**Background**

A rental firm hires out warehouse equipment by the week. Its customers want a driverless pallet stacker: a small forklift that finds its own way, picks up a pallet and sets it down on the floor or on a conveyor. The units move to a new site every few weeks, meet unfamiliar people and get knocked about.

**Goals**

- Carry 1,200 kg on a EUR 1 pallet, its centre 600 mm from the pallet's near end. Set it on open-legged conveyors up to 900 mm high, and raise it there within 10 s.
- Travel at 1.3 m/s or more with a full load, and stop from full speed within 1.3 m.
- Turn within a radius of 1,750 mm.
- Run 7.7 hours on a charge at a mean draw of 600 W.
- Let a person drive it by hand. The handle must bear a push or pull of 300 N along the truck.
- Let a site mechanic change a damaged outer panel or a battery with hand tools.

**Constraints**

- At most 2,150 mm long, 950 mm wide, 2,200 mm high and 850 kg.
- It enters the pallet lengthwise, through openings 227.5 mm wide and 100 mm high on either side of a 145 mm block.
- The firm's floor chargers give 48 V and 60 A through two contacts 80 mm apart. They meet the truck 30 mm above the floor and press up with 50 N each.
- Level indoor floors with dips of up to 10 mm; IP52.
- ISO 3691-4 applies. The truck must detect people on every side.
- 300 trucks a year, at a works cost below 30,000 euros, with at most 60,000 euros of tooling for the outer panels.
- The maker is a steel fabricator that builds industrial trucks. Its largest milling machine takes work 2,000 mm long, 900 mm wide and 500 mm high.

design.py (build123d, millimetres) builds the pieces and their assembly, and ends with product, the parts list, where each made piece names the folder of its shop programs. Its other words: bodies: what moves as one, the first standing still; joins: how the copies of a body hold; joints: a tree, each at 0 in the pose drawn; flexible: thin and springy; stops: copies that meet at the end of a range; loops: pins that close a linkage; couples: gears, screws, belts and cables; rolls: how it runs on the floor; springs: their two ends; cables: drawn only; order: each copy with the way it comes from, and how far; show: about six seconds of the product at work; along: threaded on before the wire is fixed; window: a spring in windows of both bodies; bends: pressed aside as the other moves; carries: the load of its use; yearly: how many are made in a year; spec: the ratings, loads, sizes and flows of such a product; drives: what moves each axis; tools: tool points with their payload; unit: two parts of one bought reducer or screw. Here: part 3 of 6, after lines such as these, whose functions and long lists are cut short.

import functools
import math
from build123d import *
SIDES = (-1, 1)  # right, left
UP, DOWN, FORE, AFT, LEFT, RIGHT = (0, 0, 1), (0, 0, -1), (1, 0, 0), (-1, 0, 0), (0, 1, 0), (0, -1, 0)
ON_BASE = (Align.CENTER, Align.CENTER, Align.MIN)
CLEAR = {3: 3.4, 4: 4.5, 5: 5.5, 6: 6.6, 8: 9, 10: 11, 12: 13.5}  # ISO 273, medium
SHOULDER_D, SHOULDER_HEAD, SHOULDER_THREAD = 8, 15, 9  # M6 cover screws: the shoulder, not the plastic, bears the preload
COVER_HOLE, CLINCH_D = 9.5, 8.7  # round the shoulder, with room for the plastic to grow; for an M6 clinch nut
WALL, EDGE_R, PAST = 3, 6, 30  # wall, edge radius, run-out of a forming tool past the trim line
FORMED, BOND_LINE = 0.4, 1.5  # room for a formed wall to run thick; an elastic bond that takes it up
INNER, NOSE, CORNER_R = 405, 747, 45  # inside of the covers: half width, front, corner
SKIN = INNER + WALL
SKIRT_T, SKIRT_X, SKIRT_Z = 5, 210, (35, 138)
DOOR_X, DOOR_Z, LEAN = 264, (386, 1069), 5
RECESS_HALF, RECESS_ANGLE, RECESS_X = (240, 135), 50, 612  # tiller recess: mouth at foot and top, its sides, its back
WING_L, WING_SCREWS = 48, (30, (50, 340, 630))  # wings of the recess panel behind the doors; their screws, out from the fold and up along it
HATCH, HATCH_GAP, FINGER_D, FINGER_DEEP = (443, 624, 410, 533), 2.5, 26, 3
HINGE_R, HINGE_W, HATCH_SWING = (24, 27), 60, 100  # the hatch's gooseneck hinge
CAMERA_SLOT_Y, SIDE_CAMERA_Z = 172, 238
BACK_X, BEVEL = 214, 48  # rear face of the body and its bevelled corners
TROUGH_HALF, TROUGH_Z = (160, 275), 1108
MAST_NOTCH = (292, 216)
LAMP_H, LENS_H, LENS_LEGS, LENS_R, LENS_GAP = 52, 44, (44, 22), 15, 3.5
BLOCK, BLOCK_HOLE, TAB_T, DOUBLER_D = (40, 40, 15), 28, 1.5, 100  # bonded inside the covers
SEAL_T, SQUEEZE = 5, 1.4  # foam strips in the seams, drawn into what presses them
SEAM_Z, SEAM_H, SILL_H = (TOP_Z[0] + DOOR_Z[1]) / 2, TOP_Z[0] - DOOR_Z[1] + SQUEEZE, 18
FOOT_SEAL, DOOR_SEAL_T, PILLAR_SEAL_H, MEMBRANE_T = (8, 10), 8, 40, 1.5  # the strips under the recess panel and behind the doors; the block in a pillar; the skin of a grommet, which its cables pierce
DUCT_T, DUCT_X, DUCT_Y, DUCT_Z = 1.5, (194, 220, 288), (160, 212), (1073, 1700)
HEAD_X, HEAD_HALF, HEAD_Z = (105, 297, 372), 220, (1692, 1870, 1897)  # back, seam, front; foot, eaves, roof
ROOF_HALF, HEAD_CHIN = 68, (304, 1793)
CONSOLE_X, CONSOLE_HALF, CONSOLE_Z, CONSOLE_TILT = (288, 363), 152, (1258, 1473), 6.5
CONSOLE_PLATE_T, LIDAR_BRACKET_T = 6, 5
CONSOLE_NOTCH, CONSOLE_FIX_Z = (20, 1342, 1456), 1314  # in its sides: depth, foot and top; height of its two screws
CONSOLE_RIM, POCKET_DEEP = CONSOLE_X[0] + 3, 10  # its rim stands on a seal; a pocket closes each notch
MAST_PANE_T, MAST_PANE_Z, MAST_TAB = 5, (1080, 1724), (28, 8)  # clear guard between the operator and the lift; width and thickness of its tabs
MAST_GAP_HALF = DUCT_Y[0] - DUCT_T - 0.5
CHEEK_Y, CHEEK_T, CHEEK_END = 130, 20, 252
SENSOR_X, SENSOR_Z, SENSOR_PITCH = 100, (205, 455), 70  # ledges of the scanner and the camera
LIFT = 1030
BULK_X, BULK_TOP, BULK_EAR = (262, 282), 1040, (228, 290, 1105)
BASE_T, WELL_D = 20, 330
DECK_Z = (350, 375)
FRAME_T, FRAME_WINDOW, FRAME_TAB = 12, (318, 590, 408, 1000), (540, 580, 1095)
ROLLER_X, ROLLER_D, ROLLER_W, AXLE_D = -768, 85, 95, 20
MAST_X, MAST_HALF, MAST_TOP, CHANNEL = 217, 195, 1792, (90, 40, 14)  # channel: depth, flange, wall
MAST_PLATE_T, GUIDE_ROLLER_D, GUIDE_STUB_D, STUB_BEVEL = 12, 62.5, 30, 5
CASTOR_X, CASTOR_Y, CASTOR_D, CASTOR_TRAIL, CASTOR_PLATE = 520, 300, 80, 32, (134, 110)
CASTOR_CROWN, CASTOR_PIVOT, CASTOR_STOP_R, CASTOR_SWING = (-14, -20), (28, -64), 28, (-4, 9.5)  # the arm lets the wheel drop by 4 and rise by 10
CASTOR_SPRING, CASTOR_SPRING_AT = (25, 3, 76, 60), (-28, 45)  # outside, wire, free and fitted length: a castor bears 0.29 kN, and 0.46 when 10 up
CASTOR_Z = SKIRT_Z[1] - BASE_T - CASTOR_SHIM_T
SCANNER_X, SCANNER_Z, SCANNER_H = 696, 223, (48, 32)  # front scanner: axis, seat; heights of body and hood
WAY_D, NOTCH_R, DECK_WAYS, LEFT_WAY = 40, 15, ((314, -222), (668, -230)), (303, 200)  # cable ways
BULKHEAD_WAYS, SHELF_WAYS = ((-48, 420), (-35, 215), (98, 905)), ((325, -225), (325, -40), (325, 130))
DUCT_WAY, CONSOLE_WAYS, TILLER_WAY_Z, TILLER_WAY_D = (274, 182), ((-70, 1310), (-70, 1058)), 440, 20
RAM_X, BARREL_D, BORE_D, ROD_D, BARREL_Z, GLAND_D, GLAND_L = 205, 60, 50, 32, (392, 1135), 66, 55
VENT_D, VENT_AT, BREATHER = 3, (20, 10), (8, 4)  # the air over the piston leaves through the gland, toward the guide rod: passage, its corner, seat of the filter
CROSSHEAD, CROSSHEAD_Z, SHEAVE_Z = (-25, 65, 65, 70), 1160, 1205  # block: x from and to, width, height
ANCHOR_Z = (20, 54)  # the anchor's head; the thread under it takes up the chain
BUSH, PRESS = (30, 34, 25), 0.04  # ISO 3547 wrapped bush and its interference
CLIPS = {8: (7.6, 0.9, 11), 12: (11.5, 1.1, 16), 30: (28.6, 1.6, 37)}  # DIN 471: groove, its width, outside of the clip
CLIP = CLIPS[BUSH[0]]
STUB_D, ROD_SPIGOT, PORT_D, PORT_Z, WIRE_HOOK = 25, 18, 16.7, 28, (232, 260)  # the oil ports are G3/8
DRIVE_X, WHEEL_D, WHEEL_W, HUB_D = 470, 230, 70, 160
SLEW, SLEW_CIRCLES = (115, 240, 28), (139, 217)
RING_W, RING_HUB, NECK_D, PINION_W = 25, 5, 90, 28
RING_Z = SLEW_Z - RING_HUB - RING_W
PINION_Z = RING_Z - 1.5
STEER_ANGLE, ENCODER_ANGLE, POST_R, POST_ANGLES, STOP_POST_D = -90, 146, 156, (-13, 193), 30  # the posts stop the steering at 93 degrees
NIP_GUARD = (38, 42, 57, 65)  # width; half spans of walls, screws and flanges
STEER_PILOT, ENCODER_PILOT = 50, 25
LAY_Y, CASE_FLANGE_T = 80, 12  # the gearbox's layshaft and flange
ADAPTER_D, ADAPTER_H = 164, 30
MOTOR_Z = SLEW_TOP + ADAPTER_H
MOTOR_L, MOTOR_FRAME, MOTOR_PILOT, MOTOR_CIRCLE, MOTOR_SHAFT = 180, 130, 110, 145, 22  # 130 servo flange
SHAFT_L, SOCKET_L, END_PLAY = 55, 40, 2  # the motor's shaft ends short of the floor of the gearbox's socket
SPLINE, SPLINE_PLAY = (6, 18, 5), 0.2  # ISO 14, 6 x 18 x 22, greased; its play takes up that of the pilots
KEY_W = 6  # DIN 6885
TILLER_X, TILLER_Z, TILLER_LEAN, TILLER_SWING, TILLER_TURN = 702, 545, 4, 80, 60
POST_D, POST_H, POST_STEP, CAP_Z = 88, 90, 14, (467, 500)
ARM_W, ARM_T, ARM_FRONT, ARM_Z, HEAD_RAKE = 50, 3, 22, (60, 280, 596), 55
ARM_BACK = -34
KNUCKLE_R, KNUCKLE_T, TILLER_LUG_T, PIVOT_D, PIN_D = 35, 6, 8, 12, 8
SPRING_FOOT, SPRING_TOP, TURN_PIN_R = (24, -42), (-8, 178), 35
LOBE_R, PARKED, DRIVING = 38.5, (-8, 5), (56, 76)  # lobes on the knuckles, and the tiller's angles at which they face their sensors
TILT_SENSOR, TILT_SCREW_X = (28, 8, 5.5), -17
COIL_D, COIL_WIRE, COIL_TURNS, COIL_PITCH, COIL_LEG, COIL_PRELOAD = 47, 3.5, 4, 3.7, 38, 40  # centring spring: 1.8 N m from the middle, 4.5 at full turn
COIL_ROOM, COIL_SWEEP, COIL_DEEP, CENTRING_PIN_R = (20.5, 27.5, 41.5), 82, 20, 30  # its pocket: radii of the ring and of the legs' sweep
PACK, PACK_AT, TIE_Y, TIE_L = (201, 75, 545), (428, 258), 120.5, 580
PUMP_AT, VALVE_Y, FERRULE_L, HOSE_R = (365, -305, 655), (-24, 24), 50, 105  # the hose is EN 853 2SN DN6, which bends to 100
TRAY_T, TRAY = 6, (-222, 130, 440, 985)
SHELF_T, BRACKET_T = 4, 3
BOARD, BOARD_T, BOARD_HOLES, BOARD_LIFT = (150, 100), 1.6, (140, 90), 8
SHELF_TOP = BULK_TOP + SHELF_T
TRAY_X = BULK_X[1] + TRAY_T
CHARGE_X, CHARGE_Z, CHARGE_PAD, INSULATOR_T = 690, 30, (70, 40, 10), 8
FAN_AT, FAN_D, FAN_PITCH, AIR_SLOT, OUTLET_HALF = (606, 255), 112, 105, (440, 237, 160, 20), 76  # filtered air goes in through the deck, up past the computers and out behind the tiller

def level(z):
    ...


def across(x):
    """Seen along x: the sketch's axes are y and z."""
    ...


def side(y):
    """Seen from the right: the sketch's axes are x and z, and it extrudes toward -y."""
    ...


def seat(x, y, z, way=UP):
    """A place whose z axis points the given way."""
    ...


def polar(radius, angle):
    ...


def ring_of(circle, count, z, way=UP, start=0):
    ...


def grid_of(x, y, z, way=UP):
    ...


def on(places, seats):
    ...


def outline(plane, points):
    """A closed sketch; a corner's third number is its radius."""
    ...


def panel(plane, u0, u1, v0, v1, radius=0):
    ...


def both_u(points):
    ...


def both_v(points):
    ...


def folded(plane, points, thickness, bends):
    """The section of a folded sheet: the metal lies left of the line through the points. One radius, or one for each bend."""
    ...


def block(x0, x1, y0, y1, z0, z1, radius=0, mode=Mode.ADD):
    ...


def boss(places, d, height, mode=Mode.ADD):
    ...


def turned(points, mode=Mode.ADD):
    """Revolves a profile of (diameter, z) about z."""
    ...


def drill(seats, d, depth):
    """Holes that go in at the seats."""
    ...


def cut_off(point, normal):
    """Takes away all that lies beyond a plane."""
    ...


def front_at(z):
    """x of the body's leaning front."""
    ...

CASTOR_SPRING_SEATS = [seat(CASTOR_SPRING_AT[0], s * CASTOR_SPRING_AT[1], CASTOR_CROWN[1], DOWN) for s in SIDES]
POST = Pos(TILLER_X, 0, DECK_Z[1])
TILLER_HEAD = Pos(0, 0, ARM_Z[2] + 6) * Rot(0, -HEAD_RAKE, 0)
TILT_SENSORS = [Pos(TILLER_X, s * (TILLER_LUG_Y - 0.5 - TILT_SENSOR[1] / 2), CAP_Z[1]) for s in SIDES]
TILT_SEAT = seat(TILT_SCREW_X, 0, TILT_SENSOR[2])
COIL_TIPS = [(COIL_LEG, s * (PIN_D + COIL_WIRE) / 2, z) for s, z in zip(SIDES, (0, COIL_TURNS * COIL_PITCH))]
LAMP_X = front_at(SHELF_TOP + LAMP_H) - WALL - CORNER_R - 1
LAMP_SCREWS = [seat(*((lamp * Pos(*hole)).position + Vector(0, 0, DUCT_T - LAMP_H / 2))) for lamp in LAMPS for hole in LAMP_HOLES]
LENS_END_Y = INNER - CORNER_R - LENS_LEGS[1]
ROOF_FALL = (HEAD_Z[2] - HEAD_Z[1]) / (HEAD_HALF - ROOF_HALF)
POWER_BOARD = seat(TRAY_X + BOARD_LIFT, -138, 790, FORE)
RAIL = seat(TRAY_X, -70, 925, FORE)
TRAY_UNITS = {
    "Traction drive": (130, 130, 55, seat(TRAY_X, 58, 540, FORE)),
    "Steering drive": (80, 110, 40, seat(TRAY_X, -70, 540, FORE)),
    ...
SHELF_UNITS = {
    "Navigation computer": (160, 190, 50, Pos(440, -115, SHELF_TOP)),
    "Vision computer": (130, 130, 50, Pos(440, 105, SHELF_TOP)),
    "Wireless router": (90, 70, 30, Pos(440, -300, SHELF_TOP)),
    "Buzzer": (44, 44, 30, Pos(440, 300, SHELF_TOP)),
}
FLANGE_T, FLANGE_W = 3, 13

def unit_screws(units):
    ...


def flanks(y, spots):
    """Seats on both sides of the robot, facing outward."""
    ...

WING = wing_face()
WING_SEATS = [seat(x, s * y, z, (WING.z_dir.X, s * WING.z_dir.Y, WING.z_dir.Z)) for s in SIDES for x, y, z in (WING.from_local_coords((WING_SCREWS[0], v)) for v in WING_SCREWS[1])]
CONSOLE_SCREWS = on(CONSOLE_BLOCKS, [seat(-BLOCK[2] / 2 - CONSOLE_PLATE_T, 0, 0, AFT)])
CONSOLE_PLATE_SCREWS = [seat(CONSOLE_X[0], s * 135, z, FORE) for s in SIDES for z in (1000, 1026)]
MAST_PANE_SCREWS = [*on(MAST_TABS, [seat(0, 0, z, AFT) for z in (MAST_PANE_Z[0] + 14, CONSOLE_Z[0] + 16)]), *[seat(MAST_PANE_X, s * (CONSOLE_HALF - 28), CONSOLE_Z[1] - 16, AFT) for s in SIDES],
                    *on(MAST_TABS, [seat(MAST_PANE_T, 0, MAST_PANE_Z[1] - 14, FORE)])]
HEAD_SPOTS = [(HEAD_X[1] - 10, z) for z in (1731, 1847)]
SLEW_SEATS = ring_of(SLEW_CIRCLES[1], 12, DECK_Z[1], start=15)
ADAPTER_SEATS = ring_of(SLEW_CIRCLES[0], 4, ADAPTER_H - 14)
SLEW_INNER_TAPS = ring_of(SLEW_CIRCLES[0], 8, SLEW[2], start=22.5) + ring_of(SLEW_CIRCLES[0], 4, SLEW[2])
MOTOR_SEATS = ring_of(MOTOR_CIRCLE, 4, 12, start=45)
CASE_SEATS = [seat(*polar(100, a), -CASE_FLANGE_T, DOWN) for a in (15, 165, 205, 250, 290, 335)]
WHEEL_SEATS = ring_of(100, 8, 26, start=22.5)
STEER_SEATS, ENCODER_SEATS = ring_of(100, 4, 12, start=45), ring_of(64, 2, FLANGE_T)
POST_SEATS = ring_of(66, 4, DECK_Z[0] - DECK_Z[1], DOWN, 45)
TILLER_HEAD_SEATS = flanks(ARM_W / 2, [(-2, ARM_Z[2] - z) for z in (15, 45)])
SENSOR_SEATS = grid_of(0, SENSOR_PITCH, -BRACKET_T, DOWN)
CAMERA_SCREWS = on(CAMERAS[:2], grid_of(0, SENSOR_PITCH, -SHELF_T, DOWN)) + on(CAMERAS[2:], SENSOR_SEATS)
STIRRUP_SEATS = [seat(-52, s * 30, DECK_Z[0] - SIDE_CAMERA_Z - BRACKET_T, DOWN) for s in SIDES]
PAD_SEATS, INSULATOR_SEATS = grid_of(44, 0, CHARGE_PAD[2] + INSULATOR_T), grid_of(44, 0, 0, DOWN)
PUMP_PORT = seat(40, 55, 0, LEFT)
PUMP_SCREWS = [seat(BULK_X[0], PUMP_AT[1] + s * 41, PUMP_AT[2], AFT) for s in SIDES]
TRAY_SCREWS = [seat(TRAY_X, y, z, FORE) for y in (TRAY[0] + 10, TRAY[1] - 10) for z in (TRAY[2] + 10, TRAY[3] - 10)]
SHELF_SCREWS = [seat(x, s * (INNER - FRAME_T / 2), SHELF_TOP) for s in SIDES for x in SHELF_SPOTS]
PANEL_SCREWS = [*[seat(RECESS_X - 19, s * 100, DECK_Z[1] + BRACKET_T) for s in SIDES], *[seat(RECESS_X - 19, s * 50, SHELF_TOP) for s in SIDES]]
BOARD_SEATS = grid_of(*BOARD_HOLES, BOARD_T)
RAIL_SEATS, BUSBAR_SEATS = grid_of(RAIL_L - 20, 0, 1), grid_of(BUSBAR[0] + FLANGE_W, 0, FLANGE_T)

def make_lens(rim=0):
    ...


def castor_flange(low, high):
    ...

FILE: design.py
def make_motor_adapter():
    pilot = SLEW[0] - 0.04
    with BuildPart() as adapter:
        turned([(96, -5), (pilot - 2, -5), (pilot, -4), (pilot, 0), (ADAPTER_D - 2, 0), (ADAPTER_D, 1), (ADAPTER_D, ADAPTER_H - 1), (ADAPTER_D - 2, ADAPTER_H),
                (MOTOR_PILOT + 1, ADAPTER_H), (MOTOR_PILOT, ADAPTER_H - 0.5), (MOTOR_PILOT, ADAPTER_H - 6), (96, ADAPTER_H - 6)])
        drill(ADAPTER_SEATS, CLEAR[8], ADAPTER_H)
        boss(ADAPTER_SEATS, 14.5, ADAPTER_H, Mode.SUBTRACT)
        drill(on(Pos(0, 0, ADAPTER_H), MOTOR_SEATS), 8, 2 * ADAPTER_H)
    return adapter.part


# Tiller

def arc_about_origin(radius, start, sweep):
    return Edge.make_three_point_arc(*[polar(radius, start + k * sweep / 2) for k in range(3)])


def turn_groove():
    with BuildSketch(level(POST_H)) as groove:
        SlotArc(arc_about_origin(TURN_PIN_R, 180 - TILLER_TURN, 2 * TILLER_TURN), PIN_D + 0.4)
    return groove.sketch


def coil_pocket():
    """Room for the centring spring and the sweep of its legs, which pinch a rib as wide as the spindle's pin."""
    hub, ring_r, sweep_r = COIL_ROOM
    with BuildSketch(level(POST_H)) as pocket:
        Circle(sweep_r)
        Polygon((0, 0), *[polar(POST_D, k * COIL_SWEEP) for k in (-1, 0, 1)], align=None, mode=Mode.INTERSECT)
        with Locations((CENTRING_PIN_R + PIN_D / 2 + 0.5, 0)):
            Rectangle(POST_D, PIN_D, align=(Align.MIN, Align.CENTER), mode=Mode.SUBTRACT)
        fillet([v for v in pocket.vertices() if math.hypot(v.X, v.Y) > sweep_r - 0.1], 3.1)
        Circle(ring_r)
        Circle(hub, mode=Mode.SUBTRACT)
    return pocket.sketch


def make_tiller_post(milled=True):
    bore = BUSH[1]
    with BuildPart() as post:
        turned([(48, 0), (POST_D - 2, 0), (POST_D, 1), (POST_D, POST_H - 1), (POST_D - 2, POST_H), (bore + 1, POST_H), (bore, POST_H - 0.5), (bore, POST_STEP), (48, POST_STEP)])
        if milled:
            extrude(turn_groove(), -6, mode=Mode.SUBTRACT)
            extrude(coil_pocket(), -COIL_DEEP, mode=Mode.SUBTRACT)
        drill(POST_SEATS, 6, DECK_Z[1] - DECK_Z[0] + 14)
    return post.part


def make_tiller_spindle():
    d, clip, (low, high) = BUSH[0] - 0.05, POST_STEP - 0.2, (z - DECK_Z[1] for z in CAP_Z)
    with BuildPart() as spindle:
        turned([(0, 4), (d - 2, 4), (d, 5), (d, clip - CLIP[1]), (CLIP[0], clip - CLIP[1]), (CLIP[0], clip), (d, clip), (d, low), (POST_D - 2, low), (POST_D, low + 1), (POST_D, high - 2), (POST_D - 4, high), (0, high)])
        drill([seat(x, 0, low, DOWN) for x in (-TURN_PIN_R, CENTRING_PIN_R)], PIN_D, 26)  # blind: the post shuts the pins in
        drill(on(POST.inverse(), on(TILT_SENSORS, [TILT_SEAT])), 3, TILT_SENSOR[2] + 9)
    return spindle.part


def make_centring_spring():
    """A torsion spring whose legs cross: whichever way the tiller turns, one leg goes with its pin and the other stays on the rib."""
    knee, half, rise = (COIL_D + PIN_D + COIL_WIRE) / 2, COIL_WIRE / 2, COIL_TURNS * COIL_PITCH
    with BuildPart() as spring:
        turned([(COIL_D - COIL_WIRE, -half), (COIL_D + COIL_WIRE, -half), (COIL_D + COIL_WIRE, rise + half), (COIL_D - COIL_WIRE, rise + half)])
        for x, y, z in COIL_TIPS:
            with BuildSketch(Plane((knee, y, z), x_dir=UP, z_dir=FORE)) as wire:
                Circle(half - 0.05)
            extrude(wire.sketch, x - knee)
            revolve(wire.sketch, Axis((knee, 0, z), (0, 0, y)), 90)
    return spring.part


def make_tiller_lug():
    foot = CAP_Z[1] - TILLER_Z
    with BuildPart() as lug:
        extrude(outline(side(0), both_u([(24, foot), (38, -8, 20), (30, 28, 20)])), TILLER_LUG_T / 2, both=True)
        drill(seat(0, TILLER_LUG_T / 2, 0, LEFT), PIVOT_D, TILLER_LUG_T)
        drill(seat(polar(*SPRING_FOOT)[0], TILLER_LUG_T / 2, polar(*SPRING_FOOT)[1], LEFT), PIN_D, TILLER_LUG_T)
    return lug.part


def make_tiller_knuckle(zones=(DRIVING,)):
    """The ends of its curved slot stop the tiller upright and lowered. A lobe passes 1 over the tilt sensor in each zone."""
    with BuildPart() as knuckle:
        with BuildSketch(side(0)):
            for zone in zones:
                Polygon((0, 0), *[polar(2 * LOBE_R, angle - 90 - TILLER_LEAN) for angle in zone], align=None)
            Circle(LOBE_R, mode=Mode.INTERSECT)
            Circle(KNUCKLE_R)
            Polygon((-22, 0), (15, 0), (15, SPRING_TOP[1] + 16), (-22, SPRING_TOP[1] + 16), align=None)
            SlotArc(arc_about_origin(SPRING_FOOT[0], SPRING_FOOT[1] - TILLER_LEAN + 0.5, TILLER_SWING - 1), PIN_D + 0.6, mode=Mode.SUBTRACT)
        extrude(amount=KNUCKLE_T / 2, both=True)
        drill(seat(0, KNUCKLE_T / 2, 0, LEFT), PIVOT_D + 0.2, KNUCKLE_T)
        drill(seat(SPRING_TOP[0], KNUCKLE_T / 2, SPRING_TOP[1], LEFT), PIN_D, KNUCKLE_T)
    return knuckle.part


def make_parking_knuckle():
    return make_tiller_knuckle((PARKED, DRIVING))


def make_tiller_arm():
    half, (foot, knee, top) = ARM_W / 2, ARM_Z
    with BuildPart() as arm:
        extrude(folded(level(foot), [(ARM_BACK, -half), (ARM_FRONT, -half), (ARM_FRONT, half), (ARM_BACK, half)], ARM_T, ARM_T), top - foot)
        extrude(outline(side(0), [(-18, foot), (ARM_BACK, knee), (-24, top), (-50, top), (-50, foot)]), half, both=True, mode=Mode.SUBTRACT)
        extrude(panel(across(ARM_FRONT), -10, 10, 0, foot + 42, 6), -ARM_T, mode=Mode.SUBTRACT)  # clears the gas spring
        drill(TILLER_HEAD_SEATS, CLEAR[6], ARM_T)
        drill(flanks(half, [SPRING_TOP]), PIN_D + 1, ARM_T)
    return arm.part


# Carriers of the electrics

def make_electronics_tray():
    with BuildPart() as tray:
        extrude(panel(across(BULK_X[1]), *TRAY, 6), TRAY_T)
        drill(TRAY_SCREWS, CLEAR[6], TRAY_T)
        drill(unit_screws(TRAY_UNITS) + on(RAIL, RAIL_SEATS), 4, 20)
        drill(on(POWER_BOARD, BOARD_SEATS), 3, 20)
        drill(seat(TRAY_X, *BULKHEAD_WAYS[2], FORE), 36, TRAY_T)
    return tray.part


def make_shelf():
    front, edge, (x0, x1, _) = LAMP_X + CORNER_R, INNER - 1, FRAME_TAB
    inside = INNER - FRAME_T - 2
    with BuildPart() as shelf:
        extrude(outline(level(BULK_TOP), both_v([(CONSOLE_X[0] + 3, edge), (x0 - 2, edge), (x0 - 2, inside), (x1 + 2, inside), (x1 + 2, edge), (front, edge, CORNER_R), (front, RECESS_HALF[1] + 6), (RECESS_X, RECESS_HALF[1] - 54)])), SHELF_T)
        drill(SHELF_SCREWS + PANEL_SCREWS[2:], CLEAR[6], SHELF_T)
        for x, y, z in (s.position for s in SHELF_SCREWS):
            block(x - CLEAR[6] / 2, x + CLEAR[6] / 2, y, math.copysign(INNER, y), BULK_TOP, z, mode=Mode.SUBTRACT)
        drill(CAMERA_SCREWS[:4], CLEAR[5], SHELF_T)
        drill(unit_screws(SHELF_UNITS) + LAMP_SCREWS[:4], 4, LAMP_H + SHELF_T)
        drill([seat(*way, SHELF_TOP) for way in SHELF_WAYS], WAY_D + 6, SHELF_T)
        with BuildSketch(level(BULK_TOP)):
            with Locations([(AIR_SLOT[0], s * AIR_SLOT[1]) for s in SIDES]):
                SlotOverall(*AIR_SLOT[2:])
        extrude(amount=SHELF_T, mode=Mode.SUBTRACT)
    return shelf.part


def make_recess_panel():
    """The back of the tiller recess. The doors' front edges are screwed to its wings."""
    square = Plane(WING.origin, x_dir=FORE, z_dir=WING.y_dir)
    tip = square.to_local_coords(WING.from_local_coords((WING_L, 0)))
    low, high = DECK_Z[1] + 2 * BRACKET_T, BULK_TOP - 2 * BRACKET_T
    with BuildPart() as sheet:
        extrude(folded(square.offset(-PAST), [(0, -RECESS_HALF[0]), (0, 0), (tip.X, tip.Y)], BRACKET_T, BRACKET_T), BULK_TOP)
        block(0, NOSE, 0, INNER, low + 1, high - 1, mode=Mode.INTERSECT)
        mirror(about=Plane.XZ)
        for line, screw_seat in (([(RECESS_X - 28, DECK_Z[1]), (RECESS_X, DECK_Z[1]), (RECESS_X, low + 2)], PANEL_SCREWS[1]), ([(RECESS_X, high - 2), (RECESS_X, BULK_TOP), (RECESS_X - 28, BULK_TOP)], PANEL_SCREWS[3])):
            extrude(folded(side(0), line, BRACKET_T, BRACKET_T), screw_seat.position.Y + 14, both=True)
        drill(PANEL_SCREWS[:2], CLEAR[6], BRACKET_T)
        drill(PANEL_SCREWS[2:] + WING_SEATS, CLINCH_D, SHELF_T + BRACKET_T)
        drill(seat(RECESS_X, 0, TILLER_WAY_Z, FORE), TILLER_WAY_D, BRACKET_T)
    return sheet.part


def make_console_plate():
    foot, (_, low, high) = TRAY[3] + 3, CONSOLE_NOTCH
    waist = [(CONSOLE_HALF, low + WALL), (CONSOLE_HALF - POCKET_DEEP, low + WALL + POCKET_DEEP, 6), (CONSOLE_HALF - POCKET_DEEP, high - WALL - POCKET_DEEP, 6), (CONSOLE_HALF, high - WALL)]
    with BuildPart() as plate:
        extrude(outline(across(BULK_X[1]), both_u([(MAST_GAP_HALF, foot, 6), (MAST_GAP_HALF, TROUGH_Z), (115, TROUGH_Z, 6), (115, CONSOLE_Z[0] - 30), (CONSOLE_HALF, CONSOLE_Z[0], 6), *waist, (CONSOLE_HALF, CONSOLE_Z[1], 14)])), CONSOLE_PLATE_T)
        extrude(panel(across(BULK_X[1]), -75, 75, TROUGH_Z + 20, CONSOLE_Z[0] - 6, 10), CONSOLE_PLATE_T, mode=Mode.SUBTRACT)
        drill(CONSOLE_PLATE_SCREWS + CONSOLE_SCREWS, CLEAR[6], CONSOLE_PLATE_T)
        drill(MAST_PANE_SCREWS[:6], 6, MAST_PANE_T + CONSOLE_PLATE_T)
        drill([seat(CONSOLE_X[0], *way, FORE) for way in CONSOLE_WAYS], 30, CONSOLE_PLATE_T)
    return plate.part

def hanger(drop, width, half=80, screws=100, end=114):
    """A top-hat bracket that hangs from z = 0."""
    extrude(folded(across(0), [(-end, -BRACKET_T), (-half, -BRACKET_T), (-half, -drop), (half, -drop), (half, -BRACKET_T), (end, -BRACKET_T)], BRACKET_T, BRACKET_T), width / 2, both=True)
    drill(grid_of(0, 2 * screws, -BRACKET_T, DOWN), CLEAR[6], BRACKET_T)


def nip_guard(floor):
    """Passes round a pinion and ends close to the ring gear, so that no finger gets into the mesh."""
    with BuildPart() as guard:
        hanger(DECK_Z[0] - floor, *NIP_GUARD)
        drill(seat(1, 0, floor - DECK_Z[0], DOWN), 15, BRACKET_T)  # under the shaft's end
    return guard.part


def make_drive_nip_guard():
    return nip_guard(PINION_Z - 7)


def make_encoder_nip_guard():
    return nip_guard(RING_Z + 2)


def make_scanner_hanger():
    drop = DECK_Z[0] - SCANNER_Z
    with BuildPart() as bracket:
        hanger(drop, 70)
        drill(grid_of(0, SENSOR_PITCH, BRACKET_T - drop), CLEAR[5], BRACKET_T)
    return bracket.part


def make_charging_hanger():
    drop = SKIRT_Z[1] - BASE_T - CHARGE_Z - CHARGE_PAD[2] - INSULATOR_T
    with BuildPart() as bracket:
        hanger(drop, 96)
        drill(grid_of(44, 0, BRACKET_T - drop), CLINCH_D, BRACKET_T)
        for s in SIDES:
            block(-33, 33, s * 28, s * 64, -drop, BRACKET_T - drop, 6, Mode.SUBTRACT)  # air round the live screws and lugs
    return bracket.part


def make_insulator():
    with BuildPart() as insulator:
        block(-38, 38, -68, 68, 0, INSULATOR_T, 5)
        drill(INSULATOR_SEATS + grid_of(44, 80, 0, DOWN), SHOULDER_D + 0.5, INSULATOR_T)
        for s in SIDES:
            block(-10, 10, s * 29, s * 80, 0, INSULATOR_T, 5, Mode.SUBTRACT)
    return insulator.part


def make_charging_pad():
    length, width, thick = CHARGE_PAD
    with BuildPart() as pad:
        Box(length, width, thick, align=ON_BASE)
        drill(PAD_SEATS, 6, thick + INSULATOR_T)
        drill(seat(0, 0, thick), 8, thick)
    return pad.part


def make_camera_stirrup():
    rise = DECK_Z[0] - SIDE_CAMERA_Z - BRACKET_T
    with BuildPart() as stirrup:
        extrude(folded(side(0), [(-64, rise), (-31, rise), (-31, -BRACKET_T), (11, -BRACKET_T)], BRACKET_T, BRACKET_T), 50, both=True)
        drill(SENSOR_SEATS, CLEAR[5], BRACKET_T)
        drill(STIRRUP_SEATS, CLEAR[6], BRACKET_T)
    return stirrup.part


def make_battery_tray():
    half = PACK[0] / 2 + 0.5 + BRACKET_T
    with BuildPart() as tray:
        extrude(folded(side(0), [(-half, 28), (-half, 0), (half, 0), (half, 28)], BRACKET_T, BRACKET_T), TIE_Y + 12, both=True)
        drill(grid_of(0, 2 * TIE_Y, BRACKET_T), CLEAR[8], BRACKET_T)
    return tray.part


def make_battery_clamp():
    with BuildPart() as clamp:
        extrude(folded(side(0), [(-30, 22), (-30, 0), (30, 0), (30, 22)], BRACKET_T, BRACKET_T), TIE_Y + 12, both=True)
        drill(grid_of(0, 2 * TIE_Y, BRACKET_T), CLEAR[8], BRACKET_T)
    return clamp.part


def make_power_board():
    with BuildPart() as board:
        block(-BOARD[0] / 2, BOARD[0] / 2, -BOARD[1] / 2, BOARD[1] / 2, 0, BOARD_T)
        drill(BOARD_SEATS, 3.2, BOARD_T)
    return board.part


# Bought: standard parts

@functools.cache
def screw(standard, d, length):
    key = {3: 2.5, 4: 3, 5: 4, 6: 5, 8: 6, 10: 8}[d] if standard == "ISO4762" else {4: 2.5, 5: 3, 6: 4, 8: 5, 10: 6}[d]
    with BuildPart() as fastener:
        if standard == "ISO4762":
            head, high = {3: 5.5, 4: 7, 5: 8.5, 6: 10, 8: 13, 10: 16}[d], d
            crown = [(d, 0), (head, 0), (head, 0.9 * high), (0.9 * head, high), (0, high)]
        elif standard == "ISO7380":
            head, high = {4: 7.6, 5: 9.5, 6: 10.5, 8: 14, 10: 17.5}[d], 0.55 * d
            crown = [(d, 0), (head, 0), (head, 0.15 * high), (0.9 * head, 0.4 * high), (0.68 * head, 0.78 * high), (0.46 * head, high), (0, high)]
        elif standard == SHOULDERED:
            step, high = SHOULDER_THREAD - length, 1.8
            crown = [(d, step), (SHOULDER_D, step), (SHOULDER_D, 0), (SHOULDER_HEAD, 0), (SHOULDER_HEAD, 0.8), (SHOULDER_HEAD - 5, high), (0, high)]
        else:
            key, high, crown = d / 2, 0, [(d, 0), (0, 0)]
        turned([(0, -length), (d - 1, -length), (d, 0.5 - length), *crown])
        with BuildSketch(level(high)):
            RegularPolygon(key / 2, 6, major_radius=False)
        extrude(amount=-0.4 * d, mode=Mode.SUBTRACT)
    return fastener.part


def fitted(name):
    standard, d, length, seats = SCREWS[name]
    return [s * screw(standard, d, length) for s in seats]


def hexagon(flats, z, height):
    extrude(outline(level(z), [polar(flats / math.sqrt(3), 60 * k) for k in range(6)]), height)


def nut(d, flats, height, collar=0):
    with BuildPart() as part:
        hexagon(flats, 0, height)
        if collar:
            turned([(0, height), (0.94 * flats, height), (0.8 * flats, height + collar), (0, height + collar)])
        drill(seat(0, 0, height + collar), d, height + collar)
    return part.part


def ring(bore, outside, width):
    with BuildPart() as part:
        turned([(bore, 0), (outside, 0), (outside, width), (bore, width)])
    return part.part


def pin(d, length):
    with BuildPart() as part:
        Cylinder(d / 2, length, align=ON_BASE)
        chamfer(part.edges().filter_by(GeomType.CIRCLE), 0.5)
    return part.part


def standoff(d, flats, length, stud):
    with BuildPart() as part:
        hexagon(flats, 0, length)
        boss(Pos(0, 0, -stud), d, stud)
        drill(seat(0, 0, length), d, 2 * d)
    return part.part


def circlip(size):
    groove, wide, outside = CLIPS[size]
    with BuildPart() as clip:
        turned([(groove, 0), (outside, 0), (outside, wide - 0.1), (groove, wide - 0.1)])
        block(0, outside, -1, 1, 0, wide, mode=Mode.SUBTRACT)
    return clip.part


def make_clinch_nut():
    """Its shank ends flush with the sheet's far face, and is the seat of a screw's shoulder."""
    with BuildPart() as part:
        turned([(6, -BRACKET_T), (CLINCH_D, -BRACKET_T), (CLINCH_D, 0), (11, 0), (11, 4), (6, 4)])
    return part.part


def make_edge_guard():
    half, back = WAY_D / 2, BULK_X[1] + 2 - DECK_WAYS[0][0]
    with BuildPart() as guard:
        extrude(folded(level(0), [(back, -half), (half, -half), (half, half), (back, half)], 1.5, NOTCH_R - 1.5), 13, both=True)
    return guard.part


def make_mast_seal():
    """Round the mast, just under the trough's floor: what drips into the trough runs off at the front."""
    with BuildPart() as seal:
        extrude(folded(level(TROUGH_Z - EDGE_R), both_v([(DUCT_X[1] + 4, DUCT_Y[1]), (DUCT_X[2], DUCT_Y[1])]), SEAL_T + 1, DUCT_T + 2), -28)
    return seal.part


def seam_seal(line, width, radius):
    """Under the top cover's edge; it is drawn about its middle, to fit either hand."""
    with BuildPart() as seal:
        extrude(folded(level(0), line, width, radius), SEAM_H / 2, both=True)
    return seal.part


def make_side_seal():
    return seam_seal([(BACK_X + WALL, MAST_NOTCH[1]), (BACK_X + WALL, SKIN - BEVEL - 1), (BULK_X[0] + 1, INNER), (LAMP_X - LENS_LEGS[0] - 2 * LENS_GAP, INNER)], WALL, WALL)


def make_front_seal():
    x, y = front_at(DOOR_Z[1]) - SEAL_T, RECESS_HALF[1] + 2
    return seam_seal(both_v([(x, LENS_END_Y - LENS_GAP), (x, y), (RECESS_X - SEAL_T, y - (x + SEAL_T - RECESS_X) / math.tan(math.radians(RECESS_ANGLE)))]), SEAL_T, EDGE_R)


def make_sill_seal():
    """On the deck behind a door's foot, from the side frame to the recess panel's wing."""
    inset, toe = SEAL_T - SQUEEZE, NOSE - CORNER_R - 3
    tip = WING.from_local_coords((WING_L, SILL_H, -inset))
    corner = tip + WING.x_dir * ((NOSE - inset - tip.X) / WING.x_dir.X)
    with BuildPart() as seal:
        extrude(folded(level(0), [(toe, INNER - inset), (NOSE - inset, INNER - inset), (corner.X, corner.Y), (tip.X, tip.Y)], SEAL_T, (CORNER_R - inset, 10 - inset)), SILL_H / 2, both=True)
    return seal.part


def make_foot_seal():
    """On the deck from one sill seal to the other; the recess panel's foot and wings press into it."""
    width, height = FOOT_SEAL
    tip = WING.from_local_coords((WING_L + SQUEEZE, height, (width - BRACKET_T) / 2))
    corner = tip + WING.x_dir * ((RECESS_X + (width + BRACKET_T) / 2 - tip.X) / WING.x_dir.X)
    with BuildPart() as seal:
        extrude(folded(level(DECK_Z[1]), both_v([(tip.X, -tip.Y), (corner.X, -corner.Y)]), width, EDGE_R), height)
    return seal.part


def make_pillar_seal():
    """Fills the top of a pillar, which is open below, up to the top cover and the mast cover."""
    back = BACK_X + WALL - SQUEEZE
    with BuildPart() as seal:
        extrude(outline(level(0), [(back, MAST_HALF), (BULK_X[0], MAST_HALF), (BULK_X[0], INNER), (back, INNER + back - BULK_X[0])]), PILLAR_SEAL_H / 2, both=True)
    return seal.part


def make_door_seal():
    """Up the bulkhead's edge, behind the seam between pillar and door."""
    with BuildPart() as seal:
        block(*BULK_X, -DOOR_SEAL_T / 2, DOOR_SEAL_T / 2, *DOOR_Z)
    return seal.part


def make_grille_seal():
    """Along the recess panel's top and up both sides of the grille; the doors' edges press into it."""
    with BuildPart() as seal:
        extrude(folded(across(RECESS_X - 1), both_u([(-OUTLET_HALF - 8, DOOR_Z[1]), (-OUTLET_HALF - 8, BULK_TOP - 9)]), 12, 1), DOOR_SEAL_T)
    return seal.part


def make_hatch_seal():
    """Lines the door's opening; the hatch's edge presses into it."""
    (x0, x1, z0, z1), thick = HATCH, HATCH_GAP + 1
    with BuildPart() as seal:
        extrude(panel(side(-INNER), *HATCH, 16), WALL)
        extrude(panel(side(-INNER), x0 + thick, x1 - thick, z0 + thick, z1 - thick, 16 - thick), WALL, mode=Mode.SUBTRACT)
    return seal.part


def make_frame_seal():
    """In the edge of the side frame's window: the hatch shuts on it, which parts the finger notch from the bay."""
    _, x, z, _ = FRAME_WINDOW
    with BuildPart() as seal:
        extrude(folded(side(SEAL_T - SQUEEZE - INNER), [(x - 40, z), (x, z), (x, HATCH[3] + 10)], SEAL_T, 20 - SEAL_T), SEAL_T)
    return seal.part


def make_head_seal():
    """A T-section: its web is pressed between the shells' rims, and its foot laps the seam under the roof."""
    roof = lambda foot, inset: both_u([(HEAD_HALF - inset, foot), (HEAD_HALF - inset, HEAD_Z[1] - inset * (1 - ROOF_FALL)), (ROOF_HALF, HEAD_Z[2] - inset)])
    bends = lambda inset: tuple(radius - inset for radius in (EDGE_R, 40, 40, EDGE_R))
    with BuildPart() as seal:
        extrude(folded(across(HEAD_X[1]), roof(HEAD_Z[0], 0), WALL, bends(WALL)), 0.75, both=True)
        extrude(folded(across(HEAD_X[1]), roof(HEAD_SPOTS[1][1] + 13, WALL - 0.5), 2, bends(WALL + 1.5)), 8, both=True)
    return seal.part


def make_console_seal():
    (_, foot, top), gap = CONSOLE_NOTCH, CONSOLE_RIM - CONSOLE_X[0]
    with BuildPart() as seal:
        for inset, mode in ((0, Mode.ADD), (WALL, Mode.SUBTRACT)):
            half, low, high = CONSOLE_HALF - inset, foot + gap - inset, top - gap / 2 + inset
            rim = [(half, CONSOLE_Z[0] + inset, 14 - inset), (half, low), (half - POCKET_DEEP, low), (half - POCKET_DEEP, high), (half, high), (half, CONSOLE_Z[1] - inset, 14 - inset)]
            extrude(outline(across(CONSOLE_X[0]), both_u(rim)), gap + 1, mode=mode)
    return seal.part


def make_harness_plug():
    (x, y), half = DECK_WAYS[0], WAY_D / 2 - 1
    with BuildPart() as foam:  # its slits for the leads aren't drawn
        extrude(outline(level(DECK_Z[0]), [(BULK_X[1], y - half), (x + half, y - half, NOTCH_R - 1), (x + half, y + half, NOTCH_R - 1), (BULK_X[1], y + half)]), DECK_Z[1] - DECK_Z[0])
    return foam.part


def make_lens_seal():
    rim, lens = make_lens(LENS_GAP + SQUEEZE / 2), make_lens(-SQUEEZE / 2)
    with BuildPart() as seal:
        add(rim)
        add(lens, mode=Mode.SUBTRACT)
    return seal.part


def grommet(hole, sheet, shut=True):
    with BuildPart() as part:
        turned([(hole - 3, 1), (hole + 4, 1), (hole + 4, 0), (hole, 0), (hole, -sheet), (hole + 4, -sheet), (hole + 4, -sheet - 1), (hole - 3, -sheet - 1)])
        if shut:
            boss(Pos(0, 0, 1 - MEMBRANE_T), hole - 2, MEMBRANE_T)
    return part.part


def make_adhesive_bed():
    with BuildPart() as bed:
        Box(BLOCK[2] - 1, BLOCK[1], BOND_LINE, align=ON_BASE)
    return bed.part


def make_tie_rod():
    with BuildPart() as rod:
        boss(Pos(0, 0, -TIE_L), 8, TIE_L)
    return rod.part


def make_hinge_leaf():
    half = HINGE_W / 2 + 10
    with BuildPart() as leaf:
        block(-40, 18, -WALL, -WALL / 2, -half, half)
        for s in SIDES:
            block(-6, 6, -WALL, 5, s * (HINGE_W / 2 + 0.2), s * half)
        boss(Pos(0, 0, -half), 2, 2 * half)
        block(-4, 4, -WALL, -WALL / 2, -HINGE_W / 2 - 0.2, HINGE_W / 2 + 0.2, mode=Mode.SUBTRACT)
    return leaf.part


def make_hinge_arm():
    inner, outer = HINGE_R
    with BuildPart() as arm:
        with BuildSketch():
            Circle(outer)
            Circle(inner, mode=Mode.SUBTRACT)
            Polygon((0, 0), (0, -WALL), (2 * outer, -WALL), (2 * outer, 2 * outer), polar(2 * outer, HATCH_SWING), align=None, mode=Mode.INTERSECT)
            with Locations(polar(outer / 2, HATCH_SWING)):
                Rectangle(outer - 1, WALL, rotation=HATCH_SWING)
            with Locations((inner + 25, -WALL / 2)):
                Rectangle(48, WALL)
            Circle(2.8)
            Circle(1.05, mode=Mode.SUBTRACT)
        extrude(amount=HINGE_W / 2, both=True)
    return arm.part


# Bought: wheels

def make_load_roller_core():
    half = ROLLER_W / 2
    with BuildPart() as core:
        turned(both_v([(40, half - 14), (46.99, half - 14), (46.99, half), (60, half)]))
    return core.part


def make_load_roller_tyre():
    with BuildPart() as tyre:
        turned(both_v([(60, ROLLER_W / 2), (ROLLER_D, ROLLER_W / 2, 4)]))
    return tyre.part


def make_castor_plate():
    top, under = CASTOR_CROWN
    with BuildPart() as plate:
        castor_flange(-6, 0)
        turned([(0, -6), (84, -6), (84, top + 0.2), (24, top + 0.2), (24, under - 0.2), (32, under - 0.2), (32, under - 3), (0, under - 3)])
    return plate.part


def make_castor_fork():
    """The swivelling head, with the arm's pivot and the pin that ends its swing."""
    (top, under), (x, z), (coil, wire, _, _) = CASTOR_CROWN, CASTOR_PIVOT, CASTOR_SPRING
    with BuildPart() as fork:
        extrude(outline(side(0), [(x + 14, top), (x + 14, z - 13, 12), (x - 14, z - 13, 12), (-6, under), (-42, under), (-42, top)]), 37, both=True)
        block(-80, 80, -31.2, 31.2, z - 20, under, mode=Mode.SUBTRACT)
        boss(seat(x, -37, z, LEFT), 12, 74)
        boss(seat(x, -37, z + CASTOR_STOP_R, LEFT), 10, 74)
        boss(on(CASTOR_SPRING_SEATS, [Pos(0, 0, under - top)]), coil + 2, top - under)
        boss(CASTOR_SPRING_SEATS, coil - 2 * wire - 1, 4)
        drill(seat(0, 0, top), 24.1, top - under)
    return fork.part


def make_castor_arm():
    axle, (x, z), (coil, wire, _, fitted_l) = CASTOR_D / 2 - CASTOR_Z, CASTOR_PIVOT, CASTOR_SPRING
    ledge, tail = CASTOR_CROWN[1] - fitted_l, -CASTOR_TRAIL - 13
    with BuildPart() as arm:
        extrude(outline(side(0), [(x + 13, z - 13, 10), (x + 13, z + 40, 8), (x - 16, z + 40, 8), (0, axle + 15, 10), (tail, axle + 15, 10), (tail, ledge - 5), (0, ledge - 5)]), 31, both=True)
        boss(on(CASTOR_SPRING_SEATS, [Pos(0, 0, fitted_l)]), coil + 6, 5)
        boss(on(CASTOR_SPRING_SEATS, [Pos(0, 0, fitted_l - 4)]), coil - 2 * wire - 1, 4)
        block(-80, 80, -26, 26, ledge - 10, 0, mode=Mode.SUBTRACT)
        boss(seat(-CASTOR_TRAIL, -31, axle, LEFT), 15, 62)
        boss(seat(x, -31, z, LEFT), 20, 62)
        drill(seat(x, 31, z, LEFT), 12.1, 62)
        with BuildSketch(side(0).shift_origin((x, 0, z))):
            SlotArc(arc_about_origin(CASTOR_STOP_R, 90 + CASTOR_SWING[0], CASTOR_SWING[1] - CASTOR_SWING[0]), 10.2)
        extrude(amount=31, both=True, mode=Mode.SUBTRACT)
    return arm.part


def make_castor_wheel():
    with BuildPart() as wheel:
        turned(both_v([(15.1, 25.8), (30, 25.8), (30, 22), (62, 22), (62, 25), (CASTOR_D, 25, 5)]))
    return wheel.part


def make_drive_tyre():
    with BuildPart() as tyre:
        turned(both_v([(HUB_D + 20, WHEEL_W / 2), (WHEEL_D, WHEEL_W / 2, 6)]))
    return tyre.part


def make_drive_wheel_centre():
    half = WHEEL_W / 2
    with BuildPart() as centre:
        turned([(60, 14), (HUB_D - 8, 14), (HUB_D, -half), (HUB_D + 20, -half), (HUB_D + 20, half), (HUB_D, half), (HUB_D - 10, 26), (60, 26)])
        drill(WHEEL_SEATS, CLEAR[10], 12)
    return centre.part


def make_guide_stub():
    """The weld-in stub of a combined roller: driven home on its shoulder, and welded all round in its bevel, flush with the cheek's inside."""
    d = GUIDE_STUB_D + PRESS
    with BuildPart() as stub:
        turned([(0, -CHEEK_T), (d - 2 * STUB_BEVEL, -CHEEK_T), (d, STUB_BEVEL - CHEEK_T), (d, 0), (46, 0), (46, 6.9), (38, 6.9), (38, 23.6), (37, 24.1), (12, 24.1), (12, 6), (0, 6)])
    return stub.part


def make_guide_cap():
    """Keeps the roller on its stub; both go on after welding and coating."""
    reach = MAST_HALF - CHANNEL[2] - CHEEK_Y - CHEEK_T - 0.55
    with BuildPart() as cap:
        turned([(0, 10), (12, 10), (12, 24.1), (44, 24.1), (44, 28), (18, 28), (14, reach), (0, reach)])
    return cap.part


def make_guide_roller():
    with BuildPart() as roller:
        turned([(38.1, 7), (GUIDE_ROLLER_D, 7, 2), (GUIDE_ROLLER_D, 27, 2), (45, 27), (45, 24), (38.1, 24)])
    return roller.part


# Bought: traction and steering

def make_slewing_outer_ring():
    with BuildPart() as outer:
        turned([(180, 0), (SLEW[1] - 0.06, 0), (SLEW[1] - 0.06, SLEW[2] - 0.5), (SLEW[1] - 1, SLEW[2]), (180, SLEW[2]), (180, 19), (190, 14), (180, 9)])
        drill(on(Pos(0, 0, SLEW[2] - DECK_Z[1]), SLEW_SEATS), 8, SLEW[2])
    return outer.part


def make_slewing_inner_ring():
    with BuildPart() as inner:
        turned([(SLEW[0], 0), (179.8, 0), (179.8, 9), (189.8, 14), (179.8, 19), (179.8, SLEW[2] - 1), (172, SLEW[2] - 1), (172, SLEW[2]), (SLEW[0], SLEW[2])])
        drill(SLEW_INNER_TAPS, 8, SLEW[2])
    return inner.part


def gear_chamber(z, inset):
    with BuildSketch(level(z)) as chamber:
        Circle(46 - inset)
        with Locations((0, LAY_Y)):
            Circle(72 - inset)
    return chamber.sketch


def make_gearbox_case():
    flange, axle = RING_Z - CASE_FLANGE_T, lambda y: seat(0, y, WHEEL_D / 2, LEFT)
    with BuildPart() as case:
        boss(Pos(0, 0, flange), 230, CASE_FLANGE_T)
        block(-12, 12, 100, POST_R + 4, flange, RING_Z - 1)  # meets the stop posts
        boss(Pos(0, 0, RING_Z), NECK_D - 0.05, 36)
        extrude(gear_chamber(flange, 0), WHEEL_D + 6 - flange)
        boss(Pos(0, LAY_Y, 170), 60, 70)
        boss(axle(42), 180, 70)
        boss(on(axle(112), ring_of(156, 8, 0)), 13, 5)  # cover screws
        extrude(gear_chamber(flange - 7, 7), -32, mode=Mode.SUBTRACT)
        boss(axle(52), 164, 50, Mode.SUBTRACT)
        boss(Pos(0, LAY_Y, 180), 25.1, flange - 182.8, Mode.SUBTRACT)
        boss(axle(42), 50.1, 66, Mode.SUBTRACT)
        boss(Pos(0, 0, flange - 8), 36.1, 60, Mode.SUBTRACT)
        drill(on(Pos(0, 0, RING_Z), CASE_SEATS), CLEAR[10], CASE_FLANGE_T)
    return case.part


def spline(z, play=0):
    count, root, width = SPLINE
    with BuildSketch(level(z)) as section:
        with PolarLocations(root / 2, count):
            Rectangle(root / 2, width - play)
        Circle((MOTOR_SHAFT - play) / 2, mode=Mode.INTERSECT)
        Circle((root - play) / 2)
    return section.sketch


def make_gearbox_input():
    top = MOTOR_Z - SHAFT_L - END_PLAY + SOCKET_L
    with BuildPart() as shaft:
        turned([(0, 243.2), (20, 243.2), (20, 247), (31, 247), (31, 272), (40, 272), (40, 274.8), (36, 274.8), (36, top), (MOTOR_SHAFT + 3, top), (SPLINE[1] - 1, top - 2), (0, top - 2)])
        extrude(spline(top), -SOCKET_L, mode=Mode.SUBTRACT)
    return shaft.part


def make_gearbox_layshaft():
    with BuildPart() as shaft:
        turned([(0, 166), (16, 166), (21, 190), (21, 196), (25, 196), (25, 243.2), (36, 243.2), (36, 249), (127, 249), (127, 269), (25, 269), (25, 279), (0, 279)])
    return shaft.part


def make_gearbox_output():
    with BuildPart() as shaft:
        turned([(0, 24), (58, 24), (59.9, 23), (59.9, 14), (130, 14), (130, -4), (70, -4), (62, -41.8), (50, -41.8), (50, -52.2), (150, -52.2), (150, -68), (100, -70), (100, -64), (50, -64), (50, -107), (0, -107)])
        drill(WHEEL_SEATS, 10, 30)
    return shaft.part


def make_traction_case():
    half = MOTOR_FRAME / 2
    with BuildPart() as case:
        block(-half, half, -half, half, 0, 12, 12)
        turned([(0, -5), (MOTOR_PILOT - 0.04, -5), (MOTOR_PILOT - 0.04, 0), (126, 0), (126, MOTOR_L), (0, MOTOR_L)])
        block(50, 92, -30, 30, MOTOR_L - 60, MOTOR_L - 10, 5)  # terminal box
        turned([(0, -5), (26, -5), (26, 3), (52, 3), (52, 18), (114, 18), (114, MOTOR_L - 20), (52, MOTOR_L - 20), (52, MOTOR_L - 5), (26, MOTOR_L - 5), (26, MOTOR_L), (0, MOTOR_L)], Mode.SUBTRACT)
        drill(MOTOR_SEATS, CLEAR[8], 12)
    return case.part


def make_traction_stator():
    with BuildPart() as stator:
        turned([(78, 22), (106, 22), (106, 38), (114, 38), (114, 140), (106, 140), (106, 156), (78, 156), (78, 140), (72, 140), (72, 38), (78, 38)])
    return stator.part


def make_traction_rotor():
    with BuildPart() as rotor:
        turned([(0, -10), (MOTOR_SHAFT, -10), (MOTOR_SHAFT, -6), (25, -6), (25, 18), (31, 18), (31, 38), (71, 38), (71, 140), (31, 140), (31, MOTOR_L - 20), (25, MOTOR_L - 20),
                (25, MOTOR_L), (20, MOTOR_L), (20, MOTOR_L + 30), (10, MOTOR_L + 30), (10, MOTOR_L + 70), (0, MOTOR_L + 70)])
        extrude(spline(-10, SPLINE_PLAY), 10 - SHAFT_L)
    return rotor.part


def make_traction_brake():
    with BuildPart() as brake:
        turned([(100, 0), (126, 0), (126, 48, 3), (30, 48), (30, 24), (44, 24), (44, 10.4), (100, 10.4)])
    return brake.part


def make_brake_disc():
    with BuildPart() as disc:
        turned([(20, 0.2), (96, 0.2), (96, 10.2), (40, 10.2), (40, 22), (20, 22)])
    return disc.part


def make_traction_encoder():
    with BuildPart() as encoder:
        turned([(10.1, 0), (58, 0), (58, 34, 3), (0, 34), (0, 24), (10.1, 24)])
    return encoder.part


def make_steering_gearbox():
    with BuildPart() as gearbox:
        block(-45, 45, -45, 45, 0, 12, 8)
        turned([(0, -45), (STEER_PILOT - 0.1, -45), (STEER_PILOT - 0.1, 0), (80, 0), (80, 85), (0, 85)])
        turned([(0, -45), (25.1, -45), (25.1, 20), (66, 20), (66, 70), (14.1, 70), (14.1, 85), (0, 85)], Mode.SUBTRACT)
        drill(STEER_SEATS, CLEAR[8], 12)
    return gearbox.part


def make_steering_shaft():
    end = PINION_Z - DECK_Z[1]
    with BuildPart() as shaft:
        turned([(0, end + 0.5), (AXLE_D - 1, end + 0.5), (AXLE_D, end + 1), (AXLE_D, end + PINION_W), (25, end + PINION_W), (25, 20.2), (64, 20.2), (64, 69.8), (15, 69.8), (15, 45), (0, 45)])
        block(0, AXLE_D / 2 + 2.5, -KEY_W / 2, KEY_W / 2, end + 3, end + PINION_W - 3)
        drill(seat(0, 0, end, DOWN), 6, 18)
    return shaft.part


def make_steering_motor():
    with BuildPart() as motor:
        block(-30, 30, -30, 30, 85, 200, 8)
        turned([(0, 85), (14.1, 85), (14.1, 99.8), (33, 99.8), (33, 165.2), (10.1, 165.2), (10.1, 186), (0, 186)], Mode.SUBTRACT)
    return motor.part


def make_steering_rotor():
    with BuildPart() as rotor:
        turned([(0, 46), (14, 46), (14, 100), (32, 100), (32, 165), (10, 165), (10, 185), (0, 185)])
    return rotor.part


def make_steering_encoder():
    with BuildPart() as encoder:
        block(-39, 39, -10, 10, 0, FLANGE_T, 6)
        turned([(10.1, -36), (ENCODER_PILOT - 0.1, -36), (ENCODER_PILOT - 0.1, 0), (50, 0), (50, 44, 3), (0, 44), (0, 24.2), (32, 24.2), (32, 19.8), (10.1, 19.8)])
        drill(ENCODER_SEATS, CLEAR[4], FLANGE_T)
    return encoder.part


def make_encoder_shaft():
    with BuildPart() as shaft:
        turned([(0, -70), (10, -70), (10, 20), (30, 20), (30, 24), (0, 24)])
        block(4, 6, -5, 5, -70, -42, mode=Mode.SUBTRACT)
    return shaft.part


# Bought: hydraulics and chain anchors

def make_cylinder_barrel():
    length = BARREL_Z[1] - BARREL_Z[0]
    with BuildPart() as barrel:
        turned([(0, -18), (STUB_D - 2, -18), (STUB_D - 0.2, -17), (STUB_D - 0.2, 0), (BARREL_D, 0), (BARREL_D, length - GLAND_L), (BORE_D, length - GLAND_L), (BORE_D, PORT_Z + 18), (8, PORT_Z + 18), (8, PORT_Z - 4), (0, PORT_Z - 4)])
        drill(seat(0, -BARREL_D / 2, PORT_Z, RIGHT), 8, BARREL_D / 2)
        drill(seat(0, -BARREL_D / 2, PORT_Z, RIGHT), PORT_D, 14)
    return barrel.part


def make_cylinder_gland():
    x, z = VENT_AT
    mouth = seat(GLAND_D / 2, 0, z, FORE)
    with BuildPart() as gland:
        turned([(ROD_D + 0.1, -25), (BORE_D, -25), (BORE_D, 0), (GLAND_D, 0), (GLAND_D, GLAND_L - 8), (46, GLAND_L), (ROD_D + 0.1, GLAND_L)])
        drill(seat(x, 0, z), VENT_D, GLAND_L)
        drill(mouth, VENT_D, GLAND_D / 2 - x + VENT_D / 2)
        drill(mouth, *BREATHER)  # the sintered disc isn't drawn
    return gland.part


def make_piston_rod():
    """The piston meets the gland at the top of the lift."""
    crown = BARREL_Z[1] - GLAND_L - 25 - LIFT / 2 - CROSSHEAD_Z
    with BuildPart() as rod:
        turned([(0, crown - 50), (BORE_D - 0.1, crown - 50), (BORE_D - 0.1, crown), (ROD_D, crown), (ROD_D, 0), (STUB_D - 0.1, 0), (STUB_D - 0.1, ROD_SPIGOT - 1), (STUB_D - 2, ROD_SPIGOT), (0, ROD_SPIGOT)])
    return rod.part


def make_burst_valve():
    with BuildPart() as valve:
        boss(Pos(0, 0, -12), PORT_D, 12)
        block(-12, 12, -12, 12, 0, 30, 3)
        boss(seat(12, 0, 18, FORE), 18, 18)
        drill(seat(0, 0, -12, DOWN), 8, 34)
        drill(seat(30, 0, 18, FORE), 7, 30)
    return valve.part


def make_hose_fitting():
    with BuildPart() as fitting:
        turned([(0, -12), (PORT_D, -12), (PORT_D, 22), (19, 22), (19, FERRULE_L), (0, FERRULE_L)])
        hexagon(22, 0, 7)
        hexagon(19, 9, 11)
        drill(seat(0, 0, FERRULE_L), 6, FERRULE_L + 12)
    return fitting.part


def make_pump_block():
    back = BULK_X[1] - PUMP_AT[0]
    with BuildPart() as manifold:
        block(back, 62, -55, 55, -35, 35, 3)
        boss([seat(62, y, 0, FORE) for y in VALVE_Y], 36, 55)  # proportional lowering valve and seat valve
        boss(seat(30, -55, 0, RIGHT), 22, 20)  # relief valve
        boss(Pos(0, 0, -100), 64, 65)  # gear pump
        drill(on(Pos(*PUMP_AT).inverse(), PUMP_SCREWS), 10, 40)
        drill(PUMP_PORT, PORT_D, 14)
    return manifold.part


def make_pump_motor():
    with BuildPart() as motor:
        turned([(0, 35), (100, 35), (114, 45), (114, 225, 8), (0, 225)])
        boss(grid_of(0, 50, 225), 12, 12)
    return motor.part


def make_oil_tank():
    with BuildPart() as tank:
        block(-70, 70, -68, 68, -215, -35, 18)
        block(-67, 67, -65, 65, -212, -38, 15, Mode.SUBTRACT)
        drill(seat(0, 0, -35), 90, 3)
        boss(seat(70, 0, -65, FORE), 34, 16)  # filler cap
    return tank.part


def make_chain_anchor():
    with BuildPart() as anchor:
        block(-9, 9, -10, 10, *ANCHOR_Z, 3)
        boss(Pos(0, 0, -45), 12, 45 + ANCHOR_Z[0])
    return anchor.part


# Bought: tiller head and gas spring

@functools.cache
def make_tiller_head():
    with BuildPart() as head:
        loft([panel(Plane(TILLER_HEAD).offset(z), -deep / 2, deep / 2, -wide / 2, wide / 2, 12) for z, deep, wide in ((-22, 34, 54), (50, 46, 112), (140, 56, 92), (236, 58, 80))], ruled=True)
        cut_off((0, 0, ARM_Z[2]), DOWN)
        boss(on(TILLER_HEAD, flanks(38, [(8, 134), (8, 162)])), 22, 14)  # buttons for lifting and lowering
        block(-18, ARM_FRONT - ARM_T - 1, ARM_T - ARM_W / 2, ARM_W / 2 - ARM_T, ARM_Z[2] - 58, ARM_Z[2] + 2, 4)
        drill(TILLER_HEAD_SEATS, 6, 16)
    return head.part


def make_tiller_grip():
    head = make_tiller_head().moved(TILLER_HEAD.inverse())
    with BuildPart() as grip:
        with BuildLine(Plane.YZ) as loop:
            FilletPolyline((20, 196), (192, 184), (168, 88), (30, 48), radius=36)
        with BuildSketch(Plane(loop.line @ 0, z_dir=loop.line % 0)):
            Circle(15)
        sweep()
        add(head, mode=Mode.SUBTRACT)
    return grip.part
